**Kick-off: tomato picking robot for vegetable fairs**

Fair operators and show greenhouses want an exhibit that picks a ripe tomato in front of visitors. We'll build a wheeled robot with a turning body, one arm that picks and one that sprays, and a lit head. The buyer's own staff run it all day, then charge, refill and clean it. They aren't robot technicians.

**Volume and cost:** 5 a year, as a middle-priced exhibit. Tooling has to pay back on those few.

**Task**
- Pick one tomato of up to 200 g without bruising it, with its stalk cut, and lay it on a tray beside the aisle.
- Fruit hangs 550 to 800 mm above the floor, up to 350 mm from the robot's shoulder.
- Carry at least 1.5 l of water for spraying.
- Show a 10 inch screen (VESA 75 mount) and speak to visitors.

**Site**
- Aisles 700 mm wide, level, with guide tape on the floor and sills up to 8 mm.
- Travel at 0.3 m/s.
- Pipes cross at 1.1 m.
- Warm, damp air and spray drift.
- No mains lead: 2 hours of shows per charge, from 12 V.

**People**
- Two people lift it into a van: 40 kg at most, without water.
- A child leaning with 40 N at 700 mm height, from any side, mustn't tip it over.
- One push on a stop button halts every motion without relying on software, and no arm may drop.

**Our shop:** a small builder of exhibits and special machines. We have machining, sheet work, assembly and wiring in house, and the usual outside suppliers for cutting, casting, moulding, printing, finishing and circuit boards.

## Design

## What the aisle and the fruit ask

The hardest arm pose is the picking arm stretched level with 200 g in the hand. With hand, wrist and forearm at about 0.8 kg together, I estimate 2.9 N m at the shoulder and 1.47 N m at the elbow. Every gram beyond the elbow counts, so strong, heavy drives belong in the body.

At five a year nothing justifies a mould or a die. Shapes must come from sheet, bar, plate and print.

## Staying on its wheels over a sill

Two driven wheels on the middle line let the robot turn on the spot, with a castor ahead and one behind. If both castors were rigid, a front castor on an 8 mm sill would lift the drive wheels: 8 × 220 / 375 = 4.7 mm of air. So the rear castor sits on a sprung swing arm. The spring is compressed 13 mm at 7.8 N/mm, about 100 N, and acts halfway along the arm, so the castor presses with 50 N. It can rise 16 mm; the sill needs 8 × 220 / 155 = 11 mm.

The nearest tipping line runs from a wheel to the front castor, 122 mm from the centre at the castor's worst swivel. At 30 kg, 294 N × 122 / 700 gives 51 N at 700 mm. Four legs, 20 mm off the floor at radius 259 mm, catch a harder diagonal push.

## Which joints must hold without power

| Choice | Option | Result |
|---|---|---|
| Shoulder pitch | Spur-geared servo | Drops the arm when cut |
| | **Worm gearmotor in the torso** | Expected to hold 2.9 N m unpowered; its maker has to guarantee that, or it needs a brake too |
| Elbow | Worm gearmotor, 414 g | 332 g more than a servo, at 125 mm: +0.4 N m, so roll needs 3.3 against 3 rated |
| | **Servo, 82 g** | Fits the roll rating, but needs power to hold. With the brake and the stronger roll servo asked for below, the worm has to be compared with it again |
| Picking | Pull the fruit off | Shakes the vine and loads the arm |
| | **Bowl below, scissors above** | The fruit is held before the stalk is cut |

| Axis | Needs, N m | Rated / peak, N m |
|---|---|---|
| Wheel, half the robot's weight on an 8 mm sill | 147 × 0.031 = 4.6 | 3 / 6 |
| Waist, 0.55 kg m² to 30°/s in 0.2 s | 1.4 | 4.8 / 9 |
| Shoulder pitch | 2.9 | 3.5 / 7 |
| Shoulder roll | 2.9 | 3 / 9 |
| Right elbow | 1.47 | 1.5 / 4.5 |
| Wrist roll, wrist pitch | about 0.4 | 0.9 / 2.8, 0.5 / 1.5 |

The masses behind these figures are estimates. The left elbow carries only a light lance and its hose.

## A waist that leaves its middle free

The loom, a data lead and the spray hose must reach the torso. A crossed roller ring carries a hollow column with a 44 mm bore, so they rise through the axis. Travel of ±80° needs no slip ring. A 25-tooth pinion drives a 75-tooth gear at 100 mm centres. The bearing's recess and the motor's seat are cut in one set-up, because they set the mesh.

## Bearings, so the elbow and forearm servos only turn

Each elbow hub runs in two 20 × 27 × 4 bearings, and the forearm rod in two 15 × 24 × 5. The servo's horn is screwed to the shaft and carries no forearm weight. A notch in the elbow hub's rim meets a stop screw, so the servo's internal stop isn't used.

In the hand, one servo turns a geared pair for the fingers and another a pair for the scissors. The scissors pair is 7075 aluminium, because that servo stalls at 4.5 N m. I estimate 70 N on the stalk at the servo's rating. That cuts a child's finger too, so the blades need a guard that admits a stalk but no finger; whether they still catch every stalk has to be tested.

## Pieces for five robots a year

| Family | Material | Process and what it asks |
|---|---|---|
| Chassis, torso frames, sheet brackets, panels | aluminium 5052-H32, 1.2 to 4 mm | Laser, fold; bend radius equal to thickness |
| Column, elbow hubs, rod, wheel blocks | aluminium 6061-T6 | Turn or mill; cross holes in jigs |
| Wheel axles, shoulder shafts | stainless 303 | Turn, mill flats and keyways |
| Bearing housings in the arms, waist gear | acetal | Turn or mill; swells less in damp air than nylon |
| Yokes, upper arms | clear acrylic, 3 and 5 mm | Laser, cement; elbow screws bear on metal sleeves |
| Fingers, scissors grips, lamp housing | PA12 | Powder print; no tool for the bowl shape |
| Deck, neck, head plate | ABS | Laser or turn |
| Blades | stainless 420 | Laser, harden, grind |

Motors, servos, bearings, castors, batteries, tank and pump, screen, loudspeaker, camera and lamp dome are bought.

## Power, stop and leads

Two 12 V, 9 Ah lead batteries work in parallel. Mean draw is 60 W, so 2 hours take 120 Wh; I expect 135 Wh before the low-voltage cut-off.

The stop button cuts wheels, waist, shoulder pitch, pump, scissors and gripper through relays. The other seven servos have no brakes. They stay powered for 3 s while their controller lowers the arms to rest.

Servo leads pass each shoulder through arc slots wide enough for their plugs, then hang in loops that pay out as the arm moves. The right elbow, wrist and hand servos part at in-line plugs.

## Building it and getting back in

1. Fit the running gear under the chassis, then tank and electrics, posts, skirt and batteries.
2. Build the waist on the top plate; add deck and plinth.
3. Bolt on the torso floor; add its boards and the loudspeaker, then the side frames with their shoulder drives.
4. Fit front panel, roof and head.
5. Hang the arms, pressing shafts into their bearings before the servos go on.
6. Fit the back panel last. It slides onto two hexagon screws and rests there while it is screwed to the roof.

Batteries and the drum's fuses come out through a rear door that carries no leads. The servos' fuses are on the arm board, behind the back panel.

## Check against the brief

| Target | Verdict |
|---|---|
| 200 g fruit, cut, unbruised, onto a tray | To be tested. At about 1 g/cm³ it is 73 mm across, and with a 3 mm pad on either side it needs 73 + 2 × 3 = 79 mm. A bowl of 60 mm would hold it only part open, so this one is 80 mm inside. That suits a round tomato; flatter ones are wider, so the final size has to be taken from the widest fruit. The blades pass 87 mm above the bowl's rim, so some 50 mm or more of stalk stays on the fruit. One on a shorter stalk isn't cut free, so the scissors must sit lower; the buyer has to give the shortest stalk, and the tray's height and place |
| 550 to 800 mm high, 350 mm out | Met. With the hand level and the bowl's rim at 800 mm, the wrist is 275 mm from the shoulder; the arm gives 125 + 171 = 296 |
| Water 1.5 l | Met: the tank is sold as 2 l; 100 × 106 × 190 mm outside leaves about 1.8 l within 2 mm walls |
| Screen and speech | Met: VESA 75 holes in the back panel, loudspeaker in the chest |
| 700 mm aisle | Met: 557 mm over the elbow servos, arms hanging |
| Under 1.1 m | Met: 945 mm at the head, about 1060 mm with the picking arm fully raised |
| 0.3 m/s | Met: the motors' 60 rpm on a 125 mm wheel give 0.39 m/s, and the 280°/s asked of them is 0.305 m/s |
| Guide tape | To be tested; two infrared sensors look down on it |
| 8 mm sill | To be tested; uses the wheel motors' peak torque: 34 kg and 1.8 kg of water ask 176 × 0.031 = 5.5 of 6 N m. With the drive wheels on a narrow sill, the rear castor drops only 6 mm of the 8 × 375 / 155 = 19 it would need, so the robot can rock; the swing arm needs a longer stop screw and spring |
| 2 hours | Missed with the brakes that the stop needs. Without them 15 Wh are spare by estimate, or 7.5 W over 2 hours; I expect the six brakes, held open by current, to take more, so the batteries must hold more charge, within the 40 kg |
| 40 kg | To be weighed; 30 to 34 kg by estimate, and ballast, brakes, larger batteries and stronger drives come on top |
| 40 N lean | Missed without ballast; 51 N if the mass is centred, but the rear castor gives first. Steel ballast low in the drum must make up for that castor and the stretched arm; how much has to be worked out on the weighed robot, within the 40 kg and the wheels' peak torque on the sill |
| Stop without software | Missed for seven servos and the lamp's motor, which run on for up to 3 s so that the arms are lowered, not dropped, but that lowering relies on their controller. Shoulder rolls, elbows and wrist need brakes that spring shut without power, so that the button can cut everything at once; their weight calls for stronger roll and elbow servos and shoulder pitch motors. The wheels only run out against their gearing; relay contacts that short their motors must brake them, over a distance still to be measured. The model below has none of the changes asked for anywhere in this text, and all of them hold up its release |
| Damp and spray | To be tested; the motor drivers are varnished and the converters potted, but the torso's seams have no gaskets yet and need them |
| Run, charged, refilled and cleaned by the buyer's staff | To be tested with them. Switch, start button, charging socket and filler are in the drum's wall; a charge takes at least 18 Ah / 5 A = 3.6 h. Until the seams are sealed, clean with a damp cloth only |
| Middle price | Not costed; parts and hours have to be priced before release |

Two more weak spots remain. Shoulder roll and right elbow run within 4% of their ratings in the stretched pose. And if the hand is blocked while the roll servo stalls, 9 N m / 147 mm puts 61 N on it. At 276 mm from the elbow that is 17 N m, or 1.5 kN on bearings 11.5 mm apart. I expect that to exceed the static rating of such thin bearings, and only the servo's fuse limits the stall. The stronger roll servo pushes harder still, so the elbow needs bearings rated for that servo's stall, and a test with the hand blocked.

design.py (build123d, millimetres) builds the pieces and their assembly, and ends with product, the parts list, where each made piece names the folder of its shop programs. Part 1 of 5:

FILE: design.py
"""Tomato picking robot: a drum on two wheels, a turning torso with a picking arm and a spraying arm, and a lamp for a head."""

import math
from collections import defaultdict
from contextlib import contextmanager
from functools import cache

from build123d import *


# ---- Pose, degrees
HEAD_TURN = -32
PITCH = {"right": 1, "left": 0}  # shoulder, forward from hanging
ROLL = {"right": 39, "left": -3}  # shoulder, outward from hanging
ELBOW = {"right": 38, "left": 5}  # up from square
WRIST_ROLL, WRIST_PITCH = 41, -21
FINGER_OPEN, CRANK_OPEN = 12, 72

# ---- Travel of the axes, degrees from the same zeros
WAIST_TRAVEL, NECK_TRAVEL, LAMP_TRAVEL = 80, 60, 150
PITCH_RANGE, ROLL_RANGE = (-45, 135), (-5, 115)
ELBOW_RANGE = {"right": (-105, 65), "left": (-120, 50)}
WRIST_ROLL_TRAVEL, WRIST_PITCH_TRAVEL, FINGER_TRAVEL = 90, 85, 45
OVERTRAVEL = 3  # from the controller's limit to the shoulder's stop

# ---- Threads and stock
THREAD_PITCH = {1.6: 0.35, 2: 0.4, 3: 0.5, 4: 0.7, 5: 0.8, 6: 1}
CLEAR = {1.6: 1.8, 2: 2.4, 3: 3.4, 4: 4.5, 5: 5.5, 6: 6.6}
CLOSE_M4 = 4.2  # for a bolt that carries torque
WASHERS = {3: (3.2, 7, 0.5), 4: (4.3, 9, 0.8), 6: (6.4, 12, 1.6)}  # ISO 7089
LARGE_WASHER, THRUST_WASHER = (4.3, 12, 1), (4.1, 10, 1)  # the first is ISO 7093
SUNK_HEAD = 2.24  # ISO 10642 head, in diameters
TAPPING_PILOT, TAPPING_CLEAR = 2.3, 3.3
SKIN, THIN, STOUT, PLATE, ACRYLIC = 1.5, 2, 3, 4, 5  # sheet thicknesses
LEAD_IN = 0.5
SLIP = 0.02  # off a shaft that slides into its bore
PLASTIC_GRIP, METAL_GRIP = 0.09, 0.025  # off a bearing seat
SHAFT_GRIP = 0.008  # on a shaft under its bearing: k5 to m5
CLINCH_HOLE = 4.2  # for a self-clinching nut M3

# ---- Bought units: their makers' sizes
BEARINGS = {"6001": (12, 28, 8, 17.1), "608": (8, 22, 7, 12.4), "6802": (15, 24, 5, 17.9),
            "6704": (20, 27, 4, 22.2)}  # bore, outside, width, inner ring
BUSHES = {"Pivot bush": (6, 8, 6, 12, 1), "Swing bush": (8, 10, 5.5, 15, 1), "Trunnion bush": (35, 39, 7, 47, 2)}  # bore, outside, length, flange and its thickness
SHAFT, SHAFT_FLAT = 8, 3  # every motor and horn shaft; the flat's distance from its axis
SERVO_L, SERVO_W, SERVO_EARS, SERVO_EAR_T = 40.4, 20, 54.5, 2.5
SERVO_UP, SERVO_DOWN, SERVO_MID = 10, 26.7, -10.1  # from the ears' underside; the case's middle from the output
SERVO_HOLES = [(SERVO_MID + x * 49.5 / 2, y * 5) for x in (-1, 1) for y in (-1, 1)]
SERVO_WINDOW = (41.4, 21)
HORN_D, HORN_T, HORN_FACE, HORN_PCD, HORN_RECESS = 20, 4.5, 16.6, 14, 6
IDLER_BOSS, RECESS_DEPTH, PILOT_L = 1.5, 1.5, 1.2  # PILOT_L: of a spigot in a horn's recess
LARGE_SERVO, LARGE_END = (65, 30, 47), 15  # LARGE_END: the case's end from the output
LARGE_HOLES = [(x, y) for x in (-45, -34) for y in (-10, 10)]
LARGE_HORN_D, LARGE_HORN_T, LARGE_HORN_FACE, LARGE_HORN_PCD, LARGE_HORN_RECESS = 35, 4, 7.5, 27, 12
WORM_BOX, WORM_END, WORM_CAN = (58, 40, 33), 18, (31.5, 52)
WORM_OUT, WORM_BUSH = 15, 13
WORM_HOLES = [(x, y) for x in (-35, 13) for y in (-15, 15)]
DRIVE_D, DRIVE_GEAR, DRIVE_CAN, DRIVE_ENCODER, DRIVE_OUT, DRIVE_PILOT, DRIVE_PCD = 36, 39.5, 57, 14, 20, 22, 28
RING_BORE, RING_OD, RING_H, RING_RACE, RING_PCD_IN, RING_PCD_OUT, RING_SINK = 55, 120, 15, 85, 65, 105, 5.4
CASTORS = {"Castor": (100, 120, 35), "Rear castor": (75, 100, 30)}  # wheel, height, trail
CASTOR_PLATE, CASTOR_HOLES = (77, 67, 2.5), (61.5, 51.5)
CIRCLIP_T, CIRCLIP_GROOVE, CIRCLIP_SLOT, CIRCLIP_EDGE = 1.2, 29.4, 1.3, 2.2  # DIN 472, for a bore of 28
FUSE_BLOCK, FUSE_BLOCK_HOLES, FUSE_BLOCK_BASE = (44, 92, 32), 80, 5
MINUS_BAR, MINUS_BAR_HOLES, MINUS_WAYS, MINUS_PITCH, MINUS_TOP = (20, 112, 5), 100, 8, 11, 16
CLIP_T, CLIP_REACH, TIE_T, TIE_W = 1.2, 13.5, 1.2, 3.6
LOOM_D, LOOM_PLUG, SERVO_PLUG = 11, (14, 26, 40), (7, 10, 22)
MAIN_LEAD_D, SERVO_LEAD_D, ROLL_LEAD_D = 5.5, 2.6, 3.2
HOSE_D, HOSE_BORE, SPIGOT_CORE, SPIGOT_D, SPIGOT_L = 12, 7, 7.3, 8, 12
POT_SHAFT, POT_BUSH, POT_OUT, POT_TAB = 6, 7, 20, 7.8
SWITCH_T, SWITCH_PITCH, SWITCH_NOSE, SWITCH_PRESS = 6.4, 9.5, (6.3, 12), 2
BATTERY = (151, 65, 94)
DRIVER, DRIVER_HOLES = (52, 52), (44, 44)
COMPUTER, COMPUTER_HOLES = (85, 56), (58, 49)
PCB_T, BOARD_LIFT, BOARD_HOLE = 1.6, 8, 3.2
SERVO_SUPPLY, LOGIC_SUPPLY, DELAY_RELAY, SUPPLY_LUG = (64, 64, 28), (44, 26, 14), (60, 36, 24), 2.5
BATTERY_GUARD, GUARD_STUDS, GUARD_STUD_H = (48, 36, 20), 28, 12
TANK, TANK_LUGS, PUMP_X, TANK_INLET = (100, 106, 190), 130, -59, (0, 20)
TANK_OUTLETS = {"drain": (-10, 25, 16), "overflow": (15, -25, 10)}  # place and diameter, under its floor
SENSOR_D, STOP_D, START_D, MAIN_SWITCH_D, SOCKET_D, FILLER_D = 18, 22, 16, 22, 20, 16
STOP_DEEP, START_DEEP, MAIN_SWITCH_DEEP = 44, 26, 36
VESA = 75

# ---- Drum
DRUM_R, DRUM_Z, DRUM_SKIN, SEAM_ANGLE = 270, 92, 1.2, -65
DECK_R, DECK_T, DECK_Z = 273, 5, 385  # DECK_Z: its top
DECK_SCREW_R, DECK_SCREWS = 252, 6
TOP_Z = DECK_Z - DECK_T  # top of the top plate
CHASSIS_Z = 120  # its underside
CHASSIS_TOP = CHASSIS_Z + PLATE
FRAME_R = DRUM_R - DRUM_SKIN - 0.5
POST_D = 20
POST_R, POST_L = DRUM_R - DRUM_SKIN - POST_D / 2, TOP_Z - PLATE - CHASSIS_TOP
POST_ANGLES = (45, 135, 225, 315)
SKIRT_SCREW_Z = (150, 290)
SKIRT_PORTS = {"switch": (118, 330, MAIN_SWITCH_D), "start": (107, 330, START_D),
               "socket": (-127, 200, SOCKET_D), "filler": (75, 358, FILLER_D)}  # angle, height, barrel
DOOR, DOOR_OPENING, DOOR_R = (48, 114, 304), (40, 126, 288), DRUM_R + DRUM_SKIN  # degrees either side of the rear, and heights
LEG_CLEAR, LEG_SINK = 20, (11, 36)  # over the floor; the screw's counterbore
PLINTH_L, PLINTH_W, PLINTH_POST = 275, 240, 60
PLINTH_POSTS, PLINTH_HOLE, DECK_HOLE = (156, 144), 81, 180

# ---- Running gear
WHEEL_D, WHEEL_W, TRACK = 125, 32, 430
BLOCK_W, BLOCK_L, BLOCK_BELOW, BLOCK_CHAMBER, BLOCK_LIP = 56, 40, 26, (36, 22), 24
BLOCK_Y = TRACK / 2 - WHEEL_W / 2 - 2 - BLOCK_L  # its inner face
BLOCK_ABOVE = CHASSIS_Z - WHEEL_D / 2
BLOCK_TOP_SCREWS = [(x, z) for x in (-18, 18) for z in (9, 31)]
BLOCK_FACE_SCREWS = (42, 38)
AXLE_R, AXLE_END, AXLE_SET_Z, ACCESS_D = 6, 73.5, 10, 6  # ACCESS_D: passes a set screw and its key
KEY, KEY_L, KEY_Z, KEY_SUNK = 4, 20, 58, 2.5  # DIN 6885 A, for a 12 mm shaft
CASTOR_X, CASTOR_RELIEF = 190, 16
SWING_X, SWING_Z, SWING_TOP = -30, 89, CASTORS["Rear castor"][1] + STOUT  # the pivot, and the top of the arm
SWING_NOSE, SWING_L, SWING_W, SWING_H, SWING_DROOP = 12, 201, 82, 24, 3  # ahead of the pivot and behind it; SWING_DROOP: at the spring
SWING_BRACKET, SWING_BRACKET_SCREWS, SWING_PIN_L = (28, 93, 42), [(0, -28), (0, 28)], 90
SPRING_X, SPRING_POST, SPRING_POSTS = -125, 20, [(0, -22), (0, 22)]
SPRING_WIRE, SPRING_OD, SPRING_COILS, SPRING_FREE = 2.2, 16, 10, 54  # 7.8 N/mm
SPRING_FITTED = CHASSIS_TOP + SPRING_POST - SWING_TOP
BAR_X, BAR_W, BAR_Z, BAR_HALF, BAR_FOOT = 84, 30, 40, 205, 28
BAR_SCREW_Y, LINE_SENSOR_Y = BAR_HALF + 18, 20
RANGE_X, RANGE_Y, RANGE_DROP, RANGE_W = 225, 105, 48, 34
RANGE_SCREWS = [(-17, -9), (-17, 9)]
STRAP_W, STRAP_FOOT, STRAP_GAP, STRAP_PAD = 30, 24, 3.5, (30, 120, 5)
STRAP_HALF, STOP_X = BATTERY[1] + 0.3, BATTERY[0] / 2 + 0.3
BATTERY_STOP, BATTERY_STOP_SCREWS = (60, 24, 22), [(14, -20), (14, 20)]
STRAP_SCREW_Y = STRAP_HALF + 17
LEAD_HOLES, LEAD_HOLE_D, SMALL_LEAD_D = [(50, -112), (50, 112)], 20, 10
BASE_BOARD, BASE_BOARD_HOLES, BASE_BOARD_AT = (130, 96), (120, 86), (-145, -113)
SENSOR_PLUGS = ("right encoder", "left encoder", "right line", "left line", "right range", "left range", "pot")
BASE_PLUGS = {"battery": (42, 40), "torso": (14, 40), "drivers": (-16, 40), "stop": (-32, 40), "start": (-46, 40), "delay": (-52, 29),
              "wheel driver": (-58, 12), "waist driver": (-58, -14), "limits": (-44, -26), "usb": (58, -14),
              **{name: (14 * k - 44, -41) for k, name in enumerate(SENSOR_PLUGS)}}
BASE_DRIVERS_AT = [(-125, 98), (-125, 158)]
TANK_AT, FUSE_BLOCK_AT, DELAY_RELAY_AT, MINUS_BAR_AT, GUARD_AT = (140, 115), (-190, 112), (-190, 0), (-58, 128), (-85, 212)
SPLASH, SPLASH_AT, SPLASH_SCREWS, SPLASH_LEAD = (172, 200, 18), (62, 154), [(11, -70), (11, 30)], (-14, 90)  # width, height, foot
WEEP_HOLES, WEEP_D = [(115, 205), (212, 62)], 10
BATTERY_LIFT = 58  # over its stop and the leads, on its way to the door

# ---- Waist
WAIST_MODULE, WAIST_TEETH, PINION_TEETH, WAIST_BACKLASH = 2, 75, 25, 0.15
WAIST_CENTRES = WAIST_MODULE * (WAIST_TEETH + PINION_TEETH) / 2
COLUMN_D, COLUMN_BORE, COLUMN_FLANGE, COLUMN_FLANGE_T, COLUMN_PCD = 78, 44, 104, 5, 92
TOP_PLATE_HOLE = RING_RACE + 8
RING_SEAT, RING_PLAY = 1, 0.06  # the recess that centres the bearing: its depth, and its play across
COLUMN_Z = TOP_Z - RING_SEAT + RING_H
GEAR_LIFT, GEAR_W = 3, 10
PEG_R, PEG_L = 66, 15
PINION_HUB, PINION_HUB_L, PINION_W, PINION_SET_Z = 22, 15, 12, 5
POT_POST, POT_POST_PITCH = 70, 56
LOOM_POST, LOOM_ANGLE, TIE_POST, TIE_V = (-54, -61), 36, (-31, -33), 66
V_RING = (8, 9)  # radial and axial, as fitted
POT_COUPLING_D, POT_COUPLING_L, POT_COUPLING_Z, POT_COUPLING_SCREWS = 15, 24, -62, (5, 19)

# ---- Torso, heights from its underside
TORSO_Z, TORSO_D, TORSO_W, TORSO_H = 459, 230, 265, 285
LOWER_FACET, UPPER_FACET = 88, 148  # where the facets meet the upright edges
TOP_CUT, BOTTOM_CUT = (36, 35), (50, 74)  # half lengths of the edges that the facets leave: on the sides, on front and back
SEAM = 0.2
INNER_HALF = TORSO_W / 2 - SKIN
FLOOR_TOP = SKIN + PLATE
COLUMN_H = TORSO_Z + SKIN - COLUMN_Z
TOP_TAB, BOTTOM_TAB = (56, 22), (132, 32)
TOP_TAB_SCREWS = [(TORSO_D / 2 - 16, y) for y in (-16, 16)]
BOTTOM_TAB_SCREWS = [(TORSO_D / 2 - 27, y) for y in (-58, 58)]
BACK_SCREWS = [(TORSO_D / 2 - 17, y) for y in (-52, 52)]
FRAME_FOOT, FRAME_HEAD = (80, 20), (56, 20)
FRAME_FOOT_SCREWS = [(x, 18 - INNER_HALF) for x in (-30, 30)]
FRAME_HEAD_SCREWS = [(x, 18 - INNER_HALF) for x in (-18, 18)]
SKIN_SCREWS = [(x, 266) for x in (-36, 36)]
HOSE_PORT, HOSE_PORT_D, STOP_PORT = (92, 106), 18, (93, 143)
MONITOR, MONITOR_V, SCREEN, SCREEN_RISE = (248, 210, 42), 148, (195, 157), 9.5
MONITOR_LEAD_V, MONITOR_LEAD_D, SCREEN_LAP = 70, 18, 2
SPEAKER, SPEAKER_V, SPEAKER_PROUD, SPEAKER_RING, SPEAKER_RING_DROP = (98, 170, 80), 164, 20, 95, 19
SPEAKER_BACK = TORSO_D / 2 + SPEAKER_PROUD - SPEAKER[2]
SPEAKER_SCREWS = [(y, v) for y in (-30, 30) for v in (0, 60)]
SPEAKER_FOOT_SCREWS = [(SPEAKER_BACK + 15, y) for y in (-30, 30)]
SUPPLY_V = {"servo": 76, "logic": 28}
ARM_BOARD, ARM_BOARD_HOLES, ARM_BOARD_AT = (128, 62), (120, 54), (-14, -71)
SERVO_PLUGS = {"right roll": -44, "right elbow": -32.5, "wrist roll": -23, "wrist pitch": -13.5,
               "scissors": 6, "gripper": 15.5, "left elbow": 25, "neck": 34.5, "left roll": 46}
ARM_PLUGS = {"supply": (-3.8, -21), "usb": (-58, 11), "driver": (-6, 26), "right pot": (9.5, 26),
             "left pot": (21.5, 26), "right limits": (34.5, 26), "left limits": (48.5, 26), "head": (54, 12), "stop": (43.5, 4.5),
             **{name: (x, -10.5) for name, x in SERVO_PLUGS.items()}}
COMPUTER_AT, TORSO_DRIVER_AT = (-10, 71), (-54, 0)

# ---- Shoulder, lengths outward from the side panel
SHOULDER_V = 189
FLANGE_D, FLANGE_T, FLANGE_PCD, FLANGE_SINK = 156, 20, 138, (8, 5)
FLANGE_PILOT, FLANGE_BOSS, FLANGE_TOP, FLANGE_LIP = 92, 44, 30, 2
WALL = SKIN + STOUT
CABLE_R, CABLE_SLOT, PLUG_ARC = 38, 12, 25  # the slots pass a JST VH housing of 11.8 x 10.5 beside five leads
STOP_R, STOP_SLOT, STOP_SHANK = 55.5, (6, 10), 11
DISC_D, DISC_FROM, DISC_TO, DISC_WEB = 124, 21, 42, 5
HUB_D, HUB_T, HUB_PCD = 60, 5, 40
COUPLING_D, COUPLING_L, COUPLING_SPLIT, CAM_Z, COUPLING_SET_Z = 24, 29, 17.5, 5.5, 23.5
MOTOR_POST, HARNESS_R, HARNESS_D = 30, 44, 25
YOKE_D, YOKE_REACH, YOKE_R, YOKE_HALF, YOKE_TAB = 102, 40, 30, 36, 30
TRUNNION_D, TRUNNION_SEAT = BUSHES["Trunnion bush"][:2]
PIVOT_D, PIVOT_BUSH = BUSHES["Pivot bush"][:2]
TRUNNION_L, ROLL_FOOT = 7, 40

# ---- Arms
UPPER_ARM, ARM_HALF, ARM_HEAD_R, ARM_TIP, ARM_TIP_R = 125, 29, 25, 150, 10
WEB_FROM = 8
SERVO_BLOCK, SERVO_BLOCK_H = (-42, 20), 28  # along the servo, from its output
SERVO_POCKET, SERVO_POCKET_R, SERVO_BLOCK_LIP = 9.6, 2.5, 1.5
SERVO_BLOCK_TOP_SCREWS = [(x, y) for x in (-22, 2) for y in (-22, 22)]
HORN_SHAFT_L, HORN_FLANGE_T, HORN_SHAFT_FLAT, WRIST_SHAFT_L, WRIST_SHAFT_FLAT = 37, 3, 20, 15, 9
ELBOW_BLOCK_H, ELBOW_PROUD, ELBOW_SCREWS = 30, 5, [(-34, 14), (11, 14)]  # ELBOW_PROUD: of the arm's plates
ARM_SLEEVE, SLEEVE_SEAT, SLEEVE_HOLE = (4.3, 8, 10), 8.1, 8.2  # bore, outside, length; its holes in block and plate
ELBOW_BEARINGS, ELBOW_ROOM = (14.5, 26), 24
ELBOW_HUB_D, ELBOW_HUB_Z, ELBOW_FACE, ELBOW_PILOT, ELBOW_SINK = 49, 31, 36, (6, 2.5), (6, 5.5)
ELBOW_STOP_R, ELBOW_STOP_HEAD, ELBOW_STOP_SLOT = 23, 7, 8
ELBOW_BOLTS = (27, 10)  # along the forearm and across it
FOREARM_W, FOREARM_DROP, FOREARM_FROM, FOREARM_STEP, FOREARM_TO, FOREARM_UP, FOREARM_DOWN = 34, 22, -34, 19, 26, 40, 20
FOREARM_BEARINGS, FOREARM_LIP, ROD_ACCESS_ANGLE = (-3, 19), 2, 40
SERVO_TIES = (14, 22)  # behind the forearm's block
ROD_FROM, ROD_TO, ROD_SOCKET, ROD_COLLAR, ROD_SET_Z = -14, 119, 11, 17.5, -8.5
WRIST_HUB_D, WRIST_HUB_X, WRIST_HUB_L = 42, 98, 22
WRIST_X, WRIST_BRACKET_W, WRIST_EARS = 170, 36, 1.5  # WRIST_EARS: the servo's seat, off the forearm's axis
WRIST_SOCKET, WRIST_BOSS, WRIST_BRACKET_T, WRIST_FILLET = 13, 20, 5, 3
WRIST_FLATS, WRIST_END, WRIST_SCREWS, WRIST_SCREW_SEAT = 125, 190, (107, 115), 9  # along the forearm; the heads, off its axis
LANCE_BLOCK, LANCE_UP, LANCE_DROP, LANCE_SPAN, WAND_D = (40, 18, 35), 13, 13, 205, 8

# ---- Hand, from the wrist's pitch axis
HAND_BACK, HAND_W, HAND_HALF, HAND_FRONT = 27, 66, 43, 60
FORK_W, FORK_SCREWS = 22, (24, 13)
FORK_HORN_Y = -WRIST_EARS - HORN_FACE
FORK_IDLER_Y = SERVO_DOWN + IDLER_BOSS - WRIST_EARS + 0.3
HAND_Y = (FORK_HORN_Y + FORK_IDLER_Y) / 2
HAND_MODULE, HAND_TEETH, HAND_BACKLASH, HAND_GEAR_W, HAND_GEAR_BOSS = 1.25, 24, 0.12, 6.8, (8.6, 1)
GEAR_X, GEAR_Y = 46, HAND_MODULE * HAND_TEETH / 2
HAND_SPACER = 10
HAND_EARS = HAND_HALF - STOUT - HAND_SPACER - SERVO_EAR_T
HAND_GEAR_Z = HAND_EARS + HORN_FACE
PIN_D, CRANK_PIN_D = 4, 5
IDLER_D, IDLER_PLAY, IDLER_HEAD = 7, 0.08, (8.4, 2)
CRANK_R, CRANK_T, FINGER_T, HUB_R = 15, PLATE, 3, 12
FINGER_ARM, FINGER_RIB = (44, 6), 3  # its length, and its half width at the bowl
CUP_R, CUP_WALL, CUP_X, CUP_RIM, CUP_GAP = 42, 2, 60, 24, 0.3  # takes a fruit of 73 between its pads
PAD_D, PAD_T = 26, 3
BLADE_T, BLADE_L, HANDLE_L, HANDLE_W, BLADE_LAP, BEVEL, BEVEL_FROM, BEVEL_LAND = 1.2, 46, 32, 8, 1, 30, 9, 0.2
GRIP_L, GRIP_W, GRIP_H, GRIP_BOSS = 20, 11, 5.2, (9, 9.6)
WAVE_WASHER = 0.8  # its height as fitted
HANDLE_ANGLE = math.degrees(math.asin(GEAR_Y / HANDLE_L))

# ---- Head
NECK_D, NECK_GAP, NECK_H, NECK_BORE, NECK_FLOOR, NECK_SPIGOT = 72, 2, 40, 62, 20, 66
NECK_CABLE_R, NECK_CABLE_D, NECK_SET_Z = 24.5, 12, 11
ROOF_LEAD, ROOF_SLOT = (-28, 0), (24, 13)  # with its grommet it passes a USB plug of 16 x 8
HEAD_PLATE_D = 176
LAMP_R, LAMP_FOOT_R, LAMP_H, LAMP_LIFT, LAMP_WALL, LAMP_RIM = 88, 86, 65, 7, 2.5, 10
LAMP_FLAT, LAMP_PANEL = 69, (90, 4)
LAMP_SCREW_R, DOME_SCREWS = 55, (50, 156)
DOME_BAND, LENSLET_D = 4, 16
DISPLAY, DISPLAY_V, DISPLAY_CASE = (54, 27), 33, (49, 22)
CAMERA_V, CAMERA_TILT, CAMERA_D, CAMERA_OUT, CAMERA_SLEEVE = 42, 13, 28, 36, 35
CAMERA_SCREWS, CAMERA_SCREW_Z = [(9, -23), (9, 23)], -8.5
HOLDER_Z, HOLDER_L = -15, 12
LAMP_MOTOR_TOP, LAMP_DRIVER_AT = 56, (-22, 40)

UP, DOWN, AHEAD, BACK, LEFT, RIGHT = (0, 0, 1), (0, 0, -1), (1, 0, 0), (-1, 0, 0), (0, 1, 0), (0, -1, 0)
ON_FLOOR = (Align.CENTER, Align.CENTER, Align.MIN)
HANGING = (Align.CENTER, Align.CENTER, Align.MAX)


# ======== Features ========

def at(x=0, y=0, z=0, up=UP, ahead=None):
    """A place whose z points up and whose x points ahead."""
    return Plane((x, y, z), ahead or (LEFT if abs(up[0]) == 1 else AHEAD), up).location


def polar(r, angle):
    return r * math.cos(math.radians(angle)), r * math.sin(math.radians(angle))


def corners(size, centre=(0, 0)):
    return [(centre[0] + x * size[0] / 2, centre[1] + y * size[1] / 2) for x in (-1, 1) for y in (-1, 1)]


def both_ends(points):
    """The points, and the same turned half round."""
    return points + [(-x, -y) for x, y in points]


def ring_of(diameter, count, start=0):
    return [polar(diameter / 2, start + 360 * k / count) for k in range(count)]


def outline(points):
    """A face through (x, y) corners; a third number rounds the corner, or chamfers it if negative."""
    edges, ends = [], []
    for k, point in enumerate(points):
        here = Vector(*point[:2])
        back, on = ((Vector(*points[(k + step) % len(points)][:2]) - here).normalized() for step in (-1, 1))
        size, half = (point[2] if len(point) > 2 else 0), math.radians(back.get_angle(on)) / 2
        cut = size / math.tan(half) if size > 0 else -size
        ends.append((here + back * cut, here + on * cut))
        if size > 0:
            edges.append(Edge.make_three_point_arc(ends[-1][0], here + (back + on).normalized() * (size / math.sin(half) - size), ends[-1][1]))
        elif size < 0:
            edges.append(Edge.make_line(*ends[-1]))
    edges += [Edge.make_line(a[1], b[0]) for a, b in zip(ends, ends[1:] + ends[:1]) if (a[1] - b[0]).length > 1e-6]
    face = Face(Wire(edges))
    return face if face.normal_at().Z > 0 else -face


def section(profile):
    """The half section of a turned piece, from (radius, z) corners."""
    return Plane.XZ * outline(profile)


def mirrored(half):
    """An outline's corners, from those of its right half."""
    return half + [(-x, *rest) for x, *rest in reversed(half)]


def drill_point(r):
    return r / math.tan(math.radians(59))


def drilled(d, depth, blind=False):
    """A hole down from each of the current places."""
    add(Solid.revolve(section([(0, 0), (d / 2, 0), (d / 2, -depth), (0, -depth - blind * drill_point(d / 2))]), 360, Axis.Z), mode=Mode.SUBTRACT)


def tapped(d, depth, blind=False):
    """A thread, plain at its major diameter; a blind one is drilled three pitches deeper."""
    drilled(d, depth)
    if blind:
        drilled(d - THREAD_PITCH[d], depth + 3 * THREAD_PITCH[d], blind=True)


def countersunk(d, depth):
    head, hole = SUNK_HEAD * d / 2, CLEAR[d] / 2
    add(Solid.revolve(section([(0, 0), (head, 0), (hole, hole - head), (hole, -depth), (0, -depth)]), 360, Axis.Z), mode=Mode.SUBTRACT)


def spots(points, z=0, up=UP):
    return Locations(*[at(x, y, z, up) for x, y in points])


def fold(plane, a, b, angle, t):
    """Bends a flange off the edge a to b of a sheet that lies on the plane, left of that edge; the inside radius is the thickness.
    Gives the flange's plane: its origin is the middle of the bend's end, and its y points away from the bend."""
    a, b = plane.from_local_coords(a), plane.from_local_coords(b)
    start = Plane((a + b) / 2, a - b, plane.z_dir)
    hinge = Axis(start.origin + start.z_dir * (2 * t if angle > 0 else -t), start.x_dir * math.copysign(1, angle))
    add(Solid.revolve(Face(Wire.make_polygon([a, b, b + plane.z_dir * t, a + plane.z_dir * t])), abs(angle), hinge))
    turn = Axis((0, 0, 0), hinge.direction)
    return Plane(hinge.position + (start.origin - hinge.position).rotate(turn, abs(angle)), start.x_dir, start.z_dir.rotate(turn, abs(angle)))


def flange(plane, width, length, t, corner=0):
    extrude(plane * outline(mirrored([(width / 2, 0), (width / 2, length, corner)])), t, dir=plane.z_dir)


def channel(length, width, height, t, corner):
    """A channel along x that is open downward, with its back on z = 0; the sizes are outside ones."""
    back, half = Plane((0, 0, 0), AHEAD, DOWN), width / 2 - 2 * t
    extrude(back * outline(mirrored([(length / 2, -half), (length / 2, half)])), t, dir=DOWN)
    for side in (-1, 1):
        flange(fold(back, (side * length / 2, side * half), (-side * length / 2, side * half), 90, t), length, height - 2 * t, t, corner)


def arc_slot(r, width, middle, half):
    a, b, c = (middle + k * half for k in (-1, 0, 1))
    ends = [Vector(*polar(r, e)) + Vector(*polar(width / 2, e + side)) for e, side in ((a, -90), (c, 90))]
    out, inner = ([polar(r + side * width / 2, e) for e in (a, b, c)] for side in (1, -1))
    return Face(Wire([Edge.make_three_point_arc(*out), Edge.make_three_point_arc(out[2], ends[1], inner[2]),
                      Edge.make_three_point_arc(*inner[::-1]), Edge.make_three_point_arc(inner[0], ends[0], out[0])]))


def gear_face(module, teeth, backlash):
    """Involute teeth of 20 degrees, the first on +x."""
    pitch = module * teeth / 2
    base, tip, root = pitch * math.cos(math.radians(20)), pitch + module, pitch - 1.25 * module

    def half(r):
        involute = lambda a: math.tan(a) - a
        return math.degrees((math.pi * module / 2 - backlash) / (2 * pitch) + involute(math.radians(20)) - involute(math.acos(min(base / r, 1))))

    foot, step, edges = max(base, root), 360 / teeth, []
    for k in range(teeth):
        for side in (-1, 1):
            edges.append(Edge.make_three_point_arc(*[polar(r, k * step + side * half(r)) for r in (foot, (foot + tip) / 2, tip)]))
            if foot > root:
                edges.append(Edge.make_line(*[polar(r, k * step + side * half(r)) for r in (root, foot)]))
        edges.append(Edge.make_three_point_arc(*[polar(tip, k * step + side * half(tip)) for side in (-1, 0, 1)]))
        edges.append(Edge.make_three_point_arc(*[polar(root, k * step + a) for a in (half(root), step / 2, step - half(root))]))
    return Face(Wire(edges))


def flat(radius, z0, z1):
    """A flat for a set screw, toward +x."""
    add(Solid.make_box(20, 40, z1 - z0, Plane((radius, -20, z0))), mode=Mode.SUBTRACT)


# ======== Drum and running gear ========

POSTS = [polar(POST_R, a) for a in POST_ANGLES]
BLOCK_SCREWS = [(x, side * (BLOCK_Y + z)) for side in (-1, 1) for x, z in BLOCK_TOP_SCREWS]
TANK_SCREWS = [(TANK_AT[0], TANK_AT[1] + side * TANK_LUGS / 2) for side in (-1, 1)]
FUSE_BLOCK_SCREWS = [(FUSE_BLOCK_AT[0], FUSE_BLOCK_AT[1] + side * FUSE_BLOCK_HOLES / 2) for side in (-1, 1)]
DELAY_RELAY_SCREWS = [(DELAY_RELAY_AT[0], DELAY_RELAY_AT[1] + side * (DELAY_RELAY[0] / 2 + 6)) for side in (-1, 1)]
MINUS_BAR_SCREWS = [(MINUS_BAR_AT[0], MINUS_BAR_AT[1] + side * MINUS_BAR_HOLES / 2) for side in (-1, 1)]
GUARD_SCREWS = [(GUARD_AT[0] + side * (BATTERY_GUARD[0] / 2 + 6), GUARD_AT[1]) for side in (-1, 1)]
BASE_BOARD_SCREWS = corners(BASE_BOARD_HOLES, BASE_BOARD_AT)
WAIST_MOTOR = Pos(WAIST_CENTRES, 0, 0) * Rot(0, 0, -90)
POT_POSTS = [(0, side * POT_POST_PITCH / 2) for side in (-1, 1)]
SWITCH_HOLES = [(side * SWITCH_PITCH / 2, 0) for side in (-1, 1)]


def shifted(points, centre):
    return [(centre[0] + x, centre[1] + y) for x, y in points]


def diagonal(size, centre):
    return corners(size, centre)[::3]


def limit_switches(radius, travel, cam):
    """Places of the two switches that a cam of that width trips, at the ends of its travel either side of +x."""
    one = Rot(0, 0, travel) * Pos(radius, cam / 2 - SWITCH_PRESS) * Rot(0, 0, 180) * Pos(-SWITCH_NOSE[0], -SWITCH_NOSE[1])
    return one, Pos(0, 0, SWITCH_T) * Rot(180, 0, 0) * one


def switch_screws(places):
    return [tuple((place * Pos(*hole)).position)[:2] for place in places for hole in SWITCH_HOLES]


WAIST_SWITCHES = [Rot(0, 0, 180) * place for place in limit_switches(PEG_R, WAIST_TRAVEL, 7)]
SWITCH_LEAD_HOLES = [(26, -74), (26, 74)]
SHOULDER_SWITCHES = limit_switches(18, (PITCH_RANGE[1] - PITCH_RANGE[0]) / 2, 7)


@cache
def make_chassis():
    """Carries the running gear under it, and batteries, fuses, tank and boards on top."""
    with BuildPart() as chassis:
        with BuildSketch():
            Circle(FRAME_R)
            with Locations((0, TRACK / 2 + 1), (0, -TRACK / 2 - 1)):
                RectangleRounded(70, WHEEL_W + 6, 4, mode=Mode.SUBTRACT)
        extrude(amount=PLATE)
        for d, points in ((CLEAR[6], POSTS + corners(CASTOR_HOLES, (CASTOR_X, 0))), (CLEAR[5], BLOCK_SCREWS), (LEAD_HOLE_D, LEAD_HOLES),
                          (CASTOR_RELIEF, corners(CASTOR_HOLES, (-CASTOR_X, 0))), (SPRING_OD + 4, [(SPRING_X, 0)]), (WEEP_D, WEEP_HOLES),
                          *[(d + 4, shifted([(x, y)], TANK_AT)) for x, y, d in TANK_OUTLETS.values()]):
            with spots(points, PLATE):
                drilled(d, PLATE)
        both = [(0, STRAP_SCREW_Y), (BAR_X, BAR_SCREW_Y), *shifted(RANGE_SCREWS, (RANGE_X, RANGE_Y))]
        with spots(TANK_SCREWS + FUSE_BLOCK_SCREWS + MINUS_BAR_SCREWS + both_ends(shifted(BATTERY_STOP_SCREWS, (STOP_X, 0)))
                   + shifted(SPLASH_SCREWS, SPLASH_AT) + shifted(SWING_BRACKET_SCREWS, (SWING_X, 0)) + shifted(SPRING_POSTS, (SPRING_X, 0))
                   + [(x, side * y) for x, y in both for side in (-1, 1)], PLATE):
            tapped(4, PLATE)
        with spots(BASE_BOARD_SCREWS + DELAY_RELAY_SCREWS + GUARD_SCREWS + [p for centre in BASE_DRIVERS_AT for p in diagonal(DRIVER_HOLES, centre)], PLATE):
            tapped(3, PLATE)
    return chassis.part


@cache
def make_top_plate(milled=True):
    """Carries the waist bearing in a recess, and the waist motor by its boss; both seats are cut in one set-up, and set the gears' centres."""
    with BuildPart() as plate:
        with BuildSketch():
            Circle(FRAME_R)
            Circle(TOP_PLATE_HOLE / 2, mode=Mode.SUBTRACT)
        extrude(amount=PLATE)
        if milled:
            with spots([(0, 0)], PLATE):
                drilled(RING_OD + RING_PLAY, RING_SEAT)
        with spots(POSTS, PLATE):
            countersunk(4, PLATE)
        with spots(ring_of(RING_PCD_OUT, 8), PLATE):
            drilled(CLEAR[5], PLATE)
        with spots(corners(PLINTH_POSTS) + ring_of(2 * DECK_SCREW_R, DECK_SCREWS, 30) + [LOOM_POST], PLATE):
            tapped(4, PLATE)
        with spots(switch_screws(WAIST_SWITCHES), PLATE):
            tapped(2, PLATE)
        with spots(SWITCH_LEAD_HOLES, PLATE):
            drilled(SMALL_LEAD_D, PLATE)
        with Locations(WAIST_MOTOR):
            motor_holes(WORM_BUSH if milled else WORM_BUSH - 0.6)
    return plate.part


def motor_holes(boss):
    """The seat of a worm gearmotor and of its potentiometer's posts, in a plate."""
    with spots([(0, 0)], PLATE):
        drilled(boss, PLATE)
    with spots(WORM_HOLES, PLATE):
        drilled(CLEAR[4], PLATE)
    with spots(POT_POSTS, PLATE):
        tapped(4, PLATE)


@cache
def make_post():
    """Stands between chassis and top plate; the skirt is screwed to its side."""
    with BuildPart() as post:
        Cylinder(POST_D / 2, POST_L, align=ON_FLOOR)
        with Locations(at(up=DOWN)):
            tapped(6, 14, blind=True)
        with Locations(at(z=POST_L)):
            tapped(4, 10, blind=True)
        with Locations(*[at(POST_D / 2, 0, z - CHASSIS_TOP, AHEAD) for z in SKIRT_SCREW_Z]):
            tapped(4, POST_D)
    return post.part


LEG_L = CHASSIS_Z - LEG_CLEAR
LEG_PROFILE = [(LEG_SINK[0] / 2, 0), (POST_D / 2, 0, 3), (POST_D / 2, LEG_L), (CLEAR[6] / 2, LEG_L),
               (CLEAR[6] / 2, LEG_SINK[1]), (LEG_SINK[0] / 2, LEG_SINK[1])]


@cache
def make_leg():
    """Hangs under a post, clear of the floor, and catches the robot if it is tipped between a wheel and a castor."""
    with BuildPart() as leg:
        revolve(section(LEG_PROFILE), Axis.Z)
    return leg.part


def on_drum(angle, z, r=DRUM_R):
    return Rot(0, 0, angle) * at(r, 0, z, AHEAD)


def drum_holes(posts, ports):
    return [(a, z, CLEAR[4] + 0.5) for a in posts for z in SKIRT_SCREW_Z] + [(a, z, d + 0.3) for a, z, d in map(SKIRT_PORTS.get, ports)]


FRONT_POSTS, REAR_POSTS = POST_ANGLES[::3], POST_ANGLES[1:3]
SKIRT_HOLES, DOOR_HOLES = drum_holes(POST_ANGLES, SKIRT_PORTS), drum_holes(REAR_POSTS, ())
DOOR_CORNER = 8


def rear_patch(r0, r1, half, z0, z1):
    """A piece of the drum's wall with round corners, half degrees either side of -x."""
    patch = Solid.revolve(Rot(0, 0, 180 - half) * section([(r0, z0), (r1, z0), (r1, z1), (r0, z1)]), 2 * half, Axis.Z)
    return patch.fillet(DOOR_CORNER, patch.edges().sort_by(SortBy.LENGTH)[:4])


@cache
def make_skirt():
    """The drum's black wall."""
    with BuildPart() as skirt:
        with BuildSketch():
            Circle(DRUM_R)
            Circle(DRUM_R - DRUM_SKIN, mode=Mode.SUBTRACT)
        extrude(amount=TOP_Z - DRUM_Z)
        add(Pos(0, 0, -DRUM_Z) * rear_patch(DRUM_R - 2 * DRUM_SKIN, DOOR_R, *DOOR_OPENING), mode=Mode.SUBTRACT)
        for angle, z, d in SKIRT_HOLES:
            with Locations(on_drum(angle, z - DRUM_Z)):
                drilled(d, 2 * DRUM_SKIN)
    return skirt.part


@cache
def make_service_door():
    """Laps the opening through which batteries, fuses and boards are changed; no lead goes to it."""
    with BuildPart() as door:
        add(Pos(0, 0, -DOOR[1]) * rear_patch(DRUM_R, DOOR_R, *DOOR))
        for angle, z, d in DOOR_HOLES:
            with Locations(on_drum(angle, z - DOOR[1], DOOR_R)):
                drilled(d, 2 * DRUM_SKIN)
    return door.part


@cache
def make_deck():
    """The drum's white lid."""
    with BuildPart() as deck:
        with BuildSketch():
            Circle(DECK_R)
            Circle(DECK_HOLE / 2, mode=Mode.SUBTRACT)
            with Locations((WAIST_CENTRES - 6, 0)):  # room for the pinion
                RectangleRounded(78, 86, 6, mode=Mode.SUBTRACT)
        extrude(amount=DECK_T)
        with spots(corners(PLINTH_POSTS), DECK_T):
            drilled(CLEAR[4], DECK_T)
        with spots(ring_of(2 * DECK_SCREW_R, DECK_SCREWS, 30), DECK_T):
            countersunk(4, DECK_T)
    return deck.part


@cache
def make_plinth():
    """A tray turned over, which covers the gears of the waist; the column's seal runs on it."""
    top, setback = Plane((0, 0, PLINTH_POST + SKIN), AHEAD, DOWN), 2 * SKIN
    x, y, relief = PLINTH_L / 2 - setback, PLINTH_W / 2 - setback, 0.5
    with BuildPart() as plinth:
        with BuildSketch(top):
            Rectangle(2 * x, 2 * y)
            Circle(PLINTH_HOLE / 2, mode=Mode.SUBTRACT)
        extrude(amount=SKIN)
        for a, b in (((x, relief - y), (x, y - relief)), ((-x, y - relief), (-x, relief - y)),
                     ((x - relief, y), (relief - x, y)), ((relief - x, -y), (x - relief, -y))):
            wall, half, drop = fold(top, a, b, 90, SKIN), math.dist(a, b) / 2, PLINTH_POST + SKIN - setback - SEAM
            extrude(wall * outline(mirrored([(half, 0), (half + relief + SKIN - SEAM, 2), (half + relief + SKIN - SEAM, drop)])),
                    SKIN, dir=wall.z_dir)
        with spots(corners(PLINTH_POSTS), PLINTH_POST + SKIN):
            drilled(CLEAR[4], SKIN)
    return plinth.part


def hat(half, height, foot, width, t):
    """A strap whose inside is height high and twice half wide, with its two feet on z = 0."""
    crown = Plane((0, 0, height + t), AHEAD, DOWN)
    extrude(crown * outline(mirrored([(width / 2, t - half), (width / 2, half - t)])), t, dir=DOWN)
    for side in (-1, 1):
        leg, length = fold(crown, (side * width / 2, side * (half - t)), (-side * width / 2, side * (half - t)), 90, t), height - 3 * t
        flange(leg, width, length, t)
        flange(fold(leg, (width / 2, length), (-width / 2, length), -90, t), width, foot - 2 * t, t, corner=3)


@cache
def make_battery_strap():
    """Holds both batteries down, on a foam strip."""
    with BuildPart() as strap:
        hat(STRAP_HALF, BATTERY[2] + STRAP_GAP, STRAP_FOOT, STRAP_W, THIN)
        with spots([(0, -STRAP_SCREW_Y), (0, STRAP_SCREW_Y)], THIN):
            drilled(CLEAR[4] + 0.5, THIN)
    return strap.part


BAR_DROP = CHASSIS_Z - BAR_Z - STOUT


@cache
def make_sensor_bar():
    """Hangs the two line sensors over the floor tape."""
    with BuildPart() as bar:
        hat(BAR_HALF - STOUT, BAR_DROP, BAR_FOOT, BAR_W, STOUT)
        with spots([(0, -BAR_SCREW_Y), (0, BAR_SCREW_Y)], STOUT):
            drilled(CLEAR[4] + 1, STOUT)
        with spots([(0, -LINE_SENSOR_Y), (0, LINE_SENSOR_Y)], BAR_DROP + STOUT):
            drilled(SENSOR_D + 0.3, STOUT)
    return bar.part


def angle_bracket(web, width, length, t, corner=3):
    """An upright web on x = 0 to t, drawn as (y, z) corners from z = 2 t up, with a foot on z = 0 that reaches to x = length."""
    plane = Plane((0, 0, 0), LEFT, AHEAD)
    extrude(plane * outline(web), t, dir=AHEAD)
    flange(fold(plane, (-width / 2, 2 * t), (width / 2, 2 * t), 90, t), width, length - 2 * t, t, corner)


@cache
def make_battery_stop():
    """Keeps the batteries from sliding lengthwise."""
    width, height, foot = BATTERY_STOP
    with BuildPart() as stop:
        angle_bracket(mirrored([(width / 2, 2 * THIN), (width / 2, height, 4)]), width, foot, THIN)
        with spots(BATTERY_STOP_SCREWS, THIN):
            drilled(CLEAR[4] + 0.5, THIN)
    return stop.part


@cache
def make_range_bracket():
    """Holds an ultrasonic sensor that looks ahead under the skirt."""
    with BuildPart() as bracket:
        angle_bracket(mirrored([(RANGE_W / 2, 2 * THIN), (RANGE_W / 2, RANGE_DROP + RANGE_W / 2, 8)]), RANGE_W, 25, THIN)
        with spots([(-x, y) for x, y in RANGE_SCREWS], THIN):
            drilled(CLEAR[4], THIN)
        with Locations(at(THIN, 0, RANGE_DROP, AHEAD)):
            drilled(SENSOR_D + 0.3, THIN)
    return bracket.part


@cache
def make_splash_screen():
    """Parts the corner of tank, pump and filler from the electrics."""
    width, height, foot = SPLASH
    with BuildPart() as screen:
        angle_bracket(mirrored([(width / 2, 2 * SKIN), (width / 2, height, 10)]), width, foot, SKIN)
        with spots(SPLASH_SCREWS, SKIN):
            drilled(CLEAR[4] + 0.5, SKIN)
        with Locations(at(SKIN, *SPLASH_LEAD, AHEAD)):
            drilled(HOSE_PORT_D, SKIN)
    return screen.part


SWING_PIN_D, SWING_SEAT = BUSHES["Swing bush"][:2]
SWING_PIN_HOLES = (SWING_PIN_D + 0.1, 6.1)
SWING_MID = SWING_X + (SWING_NOSE - SWING_L) / 2


@cache
def make_swing_arm():
    """Carries the rear castor. Its spring stands half way to the pivot, so the castor presses with 50 N, and 2 N more for each mm."""
    with BuildPart() as arm:
        channel(SWING_NOSE + SWING_L, SWING_W, SWING_H, STOUT, corner=6)
        with spots(corners(CASTOR_HOLES, (-CASTOR_X - SWING_MID, 0))):
            drilled(CLEAR[6], STOUT)
        with BuildSketch():
            with Locations((SPRING_X - SWING_MID, 0)):
                SlotOverall(11, 7)
        extrude(amount=-STOUT, mode=Mode.SUBTRACT)
        with Locations(at(SWING_X - SWING_MID, SWING_W / 2, SWING_Z - SWING_TOP, LEFT)):
            drilled(SWING_SEAT, SWING_W)
    return arm.part


@cache
def make_swing_bracket():
    """Holds the swing arm's pin: its shoulder passes one leg, and its nut clamps only the other."""
    with BuildPart() as bracket:
        channel(*SWING_BRACKET, PLATE, corner=10)
        with spots(SWING_BRACKET_SCREWS):
            drilled(CLEAR[4], PLATE)
        for d, side in zip(SWING_PIN_HOLES, (1, -1)):
            with Locations(at(0, side * SWING_BRACKET[1] / 2, SWING_Z - CHASSIS_Z, (0, side, 0))):
                drilled(d, PLATE)
    return bracket.part


@cache
def make_spring_plate():
    """The spring's upper seat; the screw that guides the spring and stops the arm's droop hangs in its thread."""
    with BuildPart() as plate:
        with BuildSketch():
            RectangleRounded(SPRING_OD + 8, math.dist(*SPRING_POSTS) + 14, 6)
        extrude(amount=PLATE)
        with spots(SPRING_POSTS, PLATE):
            drilled(CLEAR[4], PLATE)
        with spots([(0, 0)], PLATE):
            tapped(6, PLATE)
    return plate.part


@cache
def make_castor_spring():
    """Presses the swing arm down with 100 N."""
    with BuildPart() as spring:
        with BuildSketch():
            Circle(SPRING_OD / 2)
            Circle(SPRING_OD / 2 - SPRING_WIRE, mode=Mode.SUBTRACT)
        extrude(amount=SPRING_FITTED)
    return spring.part


def bore(profile):
    """A round hollow about z, from its (radius, z) corners."""
    revolve(section(profile), Axis.Z, mode=Mode.SUBTRACT)


BLOCK_OUTLINE = mirrored([(BLOCK_W / 2, -BLOCK_BELOW, 5), (BLOCK_W / 2, BLOCK_ABOVE)])
WHEEL_SEAT = BEARINGS["6001"][1] - METAL_GRIP

@cache
def make_wheel_block():
    """Holds a wheel's two bearings; the coupling end of the axle turns in its chamber, and its set screw is reached from the side."""
    width, seat = BEARINGS["6001"][2], WHEEL_SEAT / 2
    mouth, depth = BLOCK_CHAMBER
    with BuildPart() as block:
        extrude(outline(BLOCK_OUTLINE), BLOCK_L)
        bore([(0, 0), (mouth / 2, 0), (mouth / 2, depth), (seat, depth, -LEAD_IN), (seat, depth + 2 * width),
              (BLOCK_LIP / 2, depth + 2 * width), (BLOCK_LIP / 2, BLOCK_L), (0, BLOCK_L)])
        with spots(corners(BLOCK_FACE_SCREWS), 0, DOWN):
            tapped(4, 10, blind=True)
        with Locations(*[at(x, BLOCK_ABOVE, z, LEFT) for x, z in BLOCK_TOP_SCREWS]):
            tapped(5, 12, blind=True)
        with Locations(at(BLOCK_W / 2, 0, AXLE_SET_Z, AHEAD)):
            drilled(ACCESS_D, BLOCK_W / 2)
    return block.part


@cache
def make_wheel_motor_plate():
    """Joins a wheel motor to its block."""
    with BuildPart() as plate:
        with BuildSketch():
            RectangleRounded(BLOCK_W, 2 * BLOCK_BELOW, 5)
            Circle(DRIVE_PILOT / 2 + 0.1, mode=Mode.SUBTRACT)
        extrude(amount=STOUT)
        with spots(corners(BLOCK_FACE_SCREWS), STOUT):
            drilled(CLEAR[4], STOUT)
        with spots(ring_of(DRIVE_PCD, 4, 45), STOUT):
            drilled(CLEAR[3], STOUT)
    return plate.part


AXLE_SEAT = AXLE_R + SHAFT_GRIP / 2
AXLE_PROFILE = [(0, 19 + drill_point(SHAFT / 2)), (SHAFT / 2, 19), (SHAFT / 2, 2, -LEAD_IN),
                (8.5, 2, -LEAD_IN), (8.5, BLOCK_CHAMBER[1]), (AXLE_SEAT, BLOCK_CHAMBER[1]),
                (AXLE_SEAT, BLOCK_L - 3), (AXLE_R - SLIP / 2, BLOCK_L - 2), (AXLE_R - SLIP / 2, AXLE_END, -LEAD_IN), (0, AXLE_END)]


@cache
def make_wheel_axle():
    """Takes the motor's shaft in its socket, and the wheel on a key."""
    with BuildPart() as axle:
        revolve(section(AXLE_PROFILE), Axis.Z)
        with BuildSketch(Plane((AXLE_R - KEY_SUNK, 0, KEY_Z), UP, AHEAD)):
            SlotOverall(KEY_L, KEY)
        extrude(amount=KEY, mode=Mode.SUBTRACT)
        with Locations(at(8.5, 0, AXLE_SET_Z, AHEAD)):
            tapped(4, 8.5)
        with Locations(at(z=AXLE_END)):
            tapped(4, 10, blind=True)
    return axle.part


# ======== Waist ========

COLUMN_SEAT = GEAR_LIFT + GEAR_W
COLUMN_PROFILE = [(COLUMN_BORE / 2, -3, -1), (RING_BORE / 2 - SLIP, -3, -LEAD_IN), (RING_BORE / 2 - SLIP, 0),
                  (COLUMN_D / 2 - 0.05, 0, -LEAD_IN), (COLUMN_D / 2 - 0.05, COLUMN_SEAT),
                  (COLUMN_FLANGE / 2, COLUMN_SEAT, -LEAD_IN), (COLUMN_FLANGE / 2, COLUMN_SEAT + COLUMN_FLANGE_T, -LEAD_IN),
                  (COLUMN_D / 2, COLUMN_SEAT + COLUMN_FLANGE_T),
                  (COLUMN_D / 2, COLUMN_H, -LEAD_IN), (COLUMN_BORE / 2 + 3, COLUMN_H),
                  (COLUMN_BORE / 2 + 3, COLUMN_H + PLATE, -LEAD_IN), (COLUMN_BORE / 2, COLUMN_H + PLATE, -1)]


@cache
def make_waist_column():
    """Carries the torso on the waist bearing; looms and hose rise through it."""
    with BuildPart() as column:
        revolve(section(COLUMN_PROFILE), Axis.Z)
        with spots(ring_of(RING_PCD_IN, 4, 45), COLUMN_H):
            drilled(CLEAR[5], COLUMN_H)
        with spots(ring_of(COLUMN_PCD, 4), COLUMN_SEAT + COLUMN_FLANGE_T):
            drilled(CLEAR[4], COLUMN_FLANGE_T)
    return column.part


@cache
def make_waist_gear():
    """Screwed under the flange of the column; it carries the peg that trips the limit switches."""
    with BuildPart() as gear:
        extrude(gear_face(WAIST_MODULE, WAIST_TEETH, WAIST_BACKLASH), GEAR_W, dir=UP)
        with spots([(0, 0)], GEAR_W):
            drilled(COLUMN_D, GEAR_W)
        with spots(ring_of(COLUMN_PCD, 4) + [(-PEG_R, 0)], GEAR_W):
            tapped(4, GEAR_W)
    return gear.part


PINION_TIP = WAIST_MODULE * (PINION_TEETH + 2) / 2
PINION_PROFILE = [(SHAFT / 2, 0, -LEAD_IN), (PINION_HUB / 2, 0, -LEAD_IN), (PINION_HUB / 2, PINION_HUB_L),
                  (PINION_TIP, PINION_HUB_L), (PINION_TIP, PINION_HUB_L + PINION_W), (SHAFT / 2, PINION_HUB_L + PINION_W)]


@cache
def make_waist_pinion():
    """On the waist motor's shaft."""
    with BuildPart() as pinion:
        revolve(section([*PINION_PROFILE[:3], (SHAFT / 2, PINION_HUB_L)]), Axis.Z)
        extrude(Pos(0, 0, PINION_HUB_L) * gear_face(WAIST_MODULE, PINION_TEETH, WAIST_BACKLASH), PINION_W, dir=UP)
        with spots([(0, 0)], PINION_HUB_L + PINION_W):
            drilled(SHAFT, PINION_W)
        with Locations(at(PINION_HUB / 2, 0, PINION_SET_Z, AHEAD)):
            tapped(5, PINION_HUB / 2)
    return pinion.part


@cache
def make_pot_plate():
    """Holds a potentiometer by its bush and its tab."""
    with BuildPart() as plate:
        with BuildSketch():
            RectangleRounded(26, POT_POST_PITCH + 14, 6)
        extrude(amount=THIN)
        for d, points in ((POT_BUSH + 0.3, [(0, 0)]), (3, [(POT_TAB, 0)]), (CLEAR[4], POT_POSTS)):
            with spots(points, THIN):
                drilled(d, THIN)
    return plate.part


POT_COUPLING_PROFILE = [(POT_SHAFT / 2, 0, -0.3), (POT_COUPLING_D / 2, 0, -LEAD_IN),
                        (POT_COUPLING_D / 2, POT_COUPLING_L, -LEAD_IN), (SHAFT / 2, POT_COUPLING_L, -0.3),
                        (SHAFT / 2, 12), (POT_SHAFT / 2, 12 - drill_point((SHAFT - POT_SHAFT) / 2))]


@cache
def make_pot_coupling():
    """Joins a worm motor's second shaft to its potentiometer."""
    with BuildPart() as coupling:
        revolve(section(POT_COUPLING_PROFILE), Axis.Z)
        with Locations(*[at(POT_COUPLING_D / 2, 0, z, AHEAD) for z in POT_COUPLING_SCREWS]):
            tapped(3, POT_COUPLING_D / 2)
    return coupling.part


# ======== Torso ========

def octagon(x, y, on_sides, on_ends):
    return mirrored([(on_sides, -y), (x, -on_ends), (x, on_ends), (on_sides, y)])


def faceted_shell():
    """An octagon on x = TORSO_D / 2 with its four facets and two tabs folded inward."""
    face, half, top = Plane((TORSO_D / 2, 0, 0), RIGHT, BACK), INNER_HALF - SEAM, TORSO_H - STOUT
    facets = [((BOTTOM_CUT[1], 0), (half, LOWER_FACET), (half, 0, TORSO_D / 2 - BOTTOM_CUT[0])),
              ((half, UPPER_FACET), (TOP_CUT[1], top - SEAM), (half, top - SEAM, TORSO_D / 2 - TOP_CUT[0]))]
    folds = []
    for p, q, apex in facets:
        p, q, apex = Vector(p), Vector(q), Vector(apex)
        along = (q - p).normalized()
        out, reach = along.cross(Vector(UP)), (apex - p).dot(along)
        height = (apex - p - along * reach).length
        angle = math.degrees(math.atan2(apex.Z, (apex - p).dot(out)))
        setback = 2 * SKIN * math.tan(math.radians(angle / 2))
        start, end = reach * setback / height, (q - p).length + (reach - (q - p).length) * setback / height
        a, b = (tuple(p + along * s - out * setback)[:2] for s in (start, end))
        folds.append((a, b, angle, ((start + end) / 2 - reach, height - setback)))
    bottom_tab, top_tab = (BOTTOM_TAB[0] / 2, 2 * SKIN), (TOP_TAB[0] / 2, top - 2 * SKIN)
    extrude(face * outline(mirrored([bottom_tab, *[end for a, b, *_ in folds for end in (a, b)], top_tab])), SKIN, dir=BACK)
    for a, b, angle, apex in folds:
        for side in (1, -1):
            plane = fold(face, *[(side * u, v) for u, v in (a, b)][::side], angle, SKIN)
            extrude(plane * outline([(-math.dist(a, b) / 2, 0), (math.dist(a, b) / 2, 0), (side * apex[0], apex[1], 0.5)]), SKIN, dir=plane.z_dir)
    for (u, v), (width, length), side in ((bottom_tab, BOTTOM_TAB, -1), (top_tab, TOP_TAB, 1)):
        flange(fold(face, (side * u, v), (-side * u, v), 90, SKIN), width, length, SKIN, corner=3)
    with spots(TOP_TAB_SCREWS, top):
        drilled(CLINCH_HOLE, SKIN)


@cache
def make_front_panel():
    """The chest, with the window of the loudspeaker."""
    with BuildPart() as panel:
        faceted_shell()
        with spots(BOTTOM_TAB_SCREWS, SKIN):
            drilled(CLINCH_HOLE, SKIN)
        with BuildSketch(Plane((TORSO_D / 2, 0, SPEAKER_V), RIGHT, BACK)):
            RectangleRounded(SPEAKER[0] + 1.5, SPEAKER[1] + 1.5, 5.5)
        extrude(amount=SKIN, mode=Mode.SUBTRACT)
    return panel.part


@cache
def make_back_panel():
    """The back, which carries the monitor. Its bottom tab slides onto two hexagon screws under the floor, whose heads bear it
    while the two screws in the roof are out; an open spanner reaches them over the plinth."""
    with BuildPart() as panel:
        faceted_shell()
        with BuildSketch():  # open slots
            with Locations(*[(x - BOTTOM_TAB[1] / 2, y) for x, y in BACK_SCREWS]):
                SlotCenterToCenter(BOTTOM_TAB[1], CLEAR[4])
        extrude(amount=SKIN, mode=Mode.SUBTRACT)
        with Locations(*[at(TORSO_D / 2, y, v, AHEAD) for y, v in corners((VESA, VESA), (0, MONITOR_V))]):  # VESA 75
            drilled(CLEAR[4], SKIN)
        with Locations(at(TORSO_D / 2, 0, MONITOR_LEAD_V, AHEAD)):
            drilled(MONITOR_LEAD_D, SKIN)
    return panel.part


FLANGE_SCREWS = ring_of(FLANGE_PCD, 4)


def side_panel():
    x = TORSO_D / 2
    extrude(outline(mirrored([(BOTTOM_CUT[0], 0, 1), (x, LOWER_FACET, 1), (x, UPPER_FACET, 1), (TOP_CUT[0], TORSO_H, 1)])), SKIN)
    for d, points in ((FLANGE_PILOT + 0.6, [(0, SHOULDER_V)]),
                      (CLEAR[4] + 0.5, [(u, SHOULDER_V + v) for u, v in FLANGE_SCREWS]), (CLEAR[3], SKIN_SCREWS)):
        with spots(points, SKIN):
            drilled(d, SKIN)


@cache
def make_right_panel():
    with BuildPart() as panel:
        side_panel()
    return panel.part


@cache
def make_left_panel():
    """Like the right one, with ports for the spray hose and the stop button."""
    with BuildPart() as panel:
        side_panel()
        for d, port in ((HOSE_PORT_D, HOSE_PORT), (STOP_D + 0.3, STOP_PORT)):
            with spots([port], SKIN):
                drilled(d, SKIN)
    return panel.part
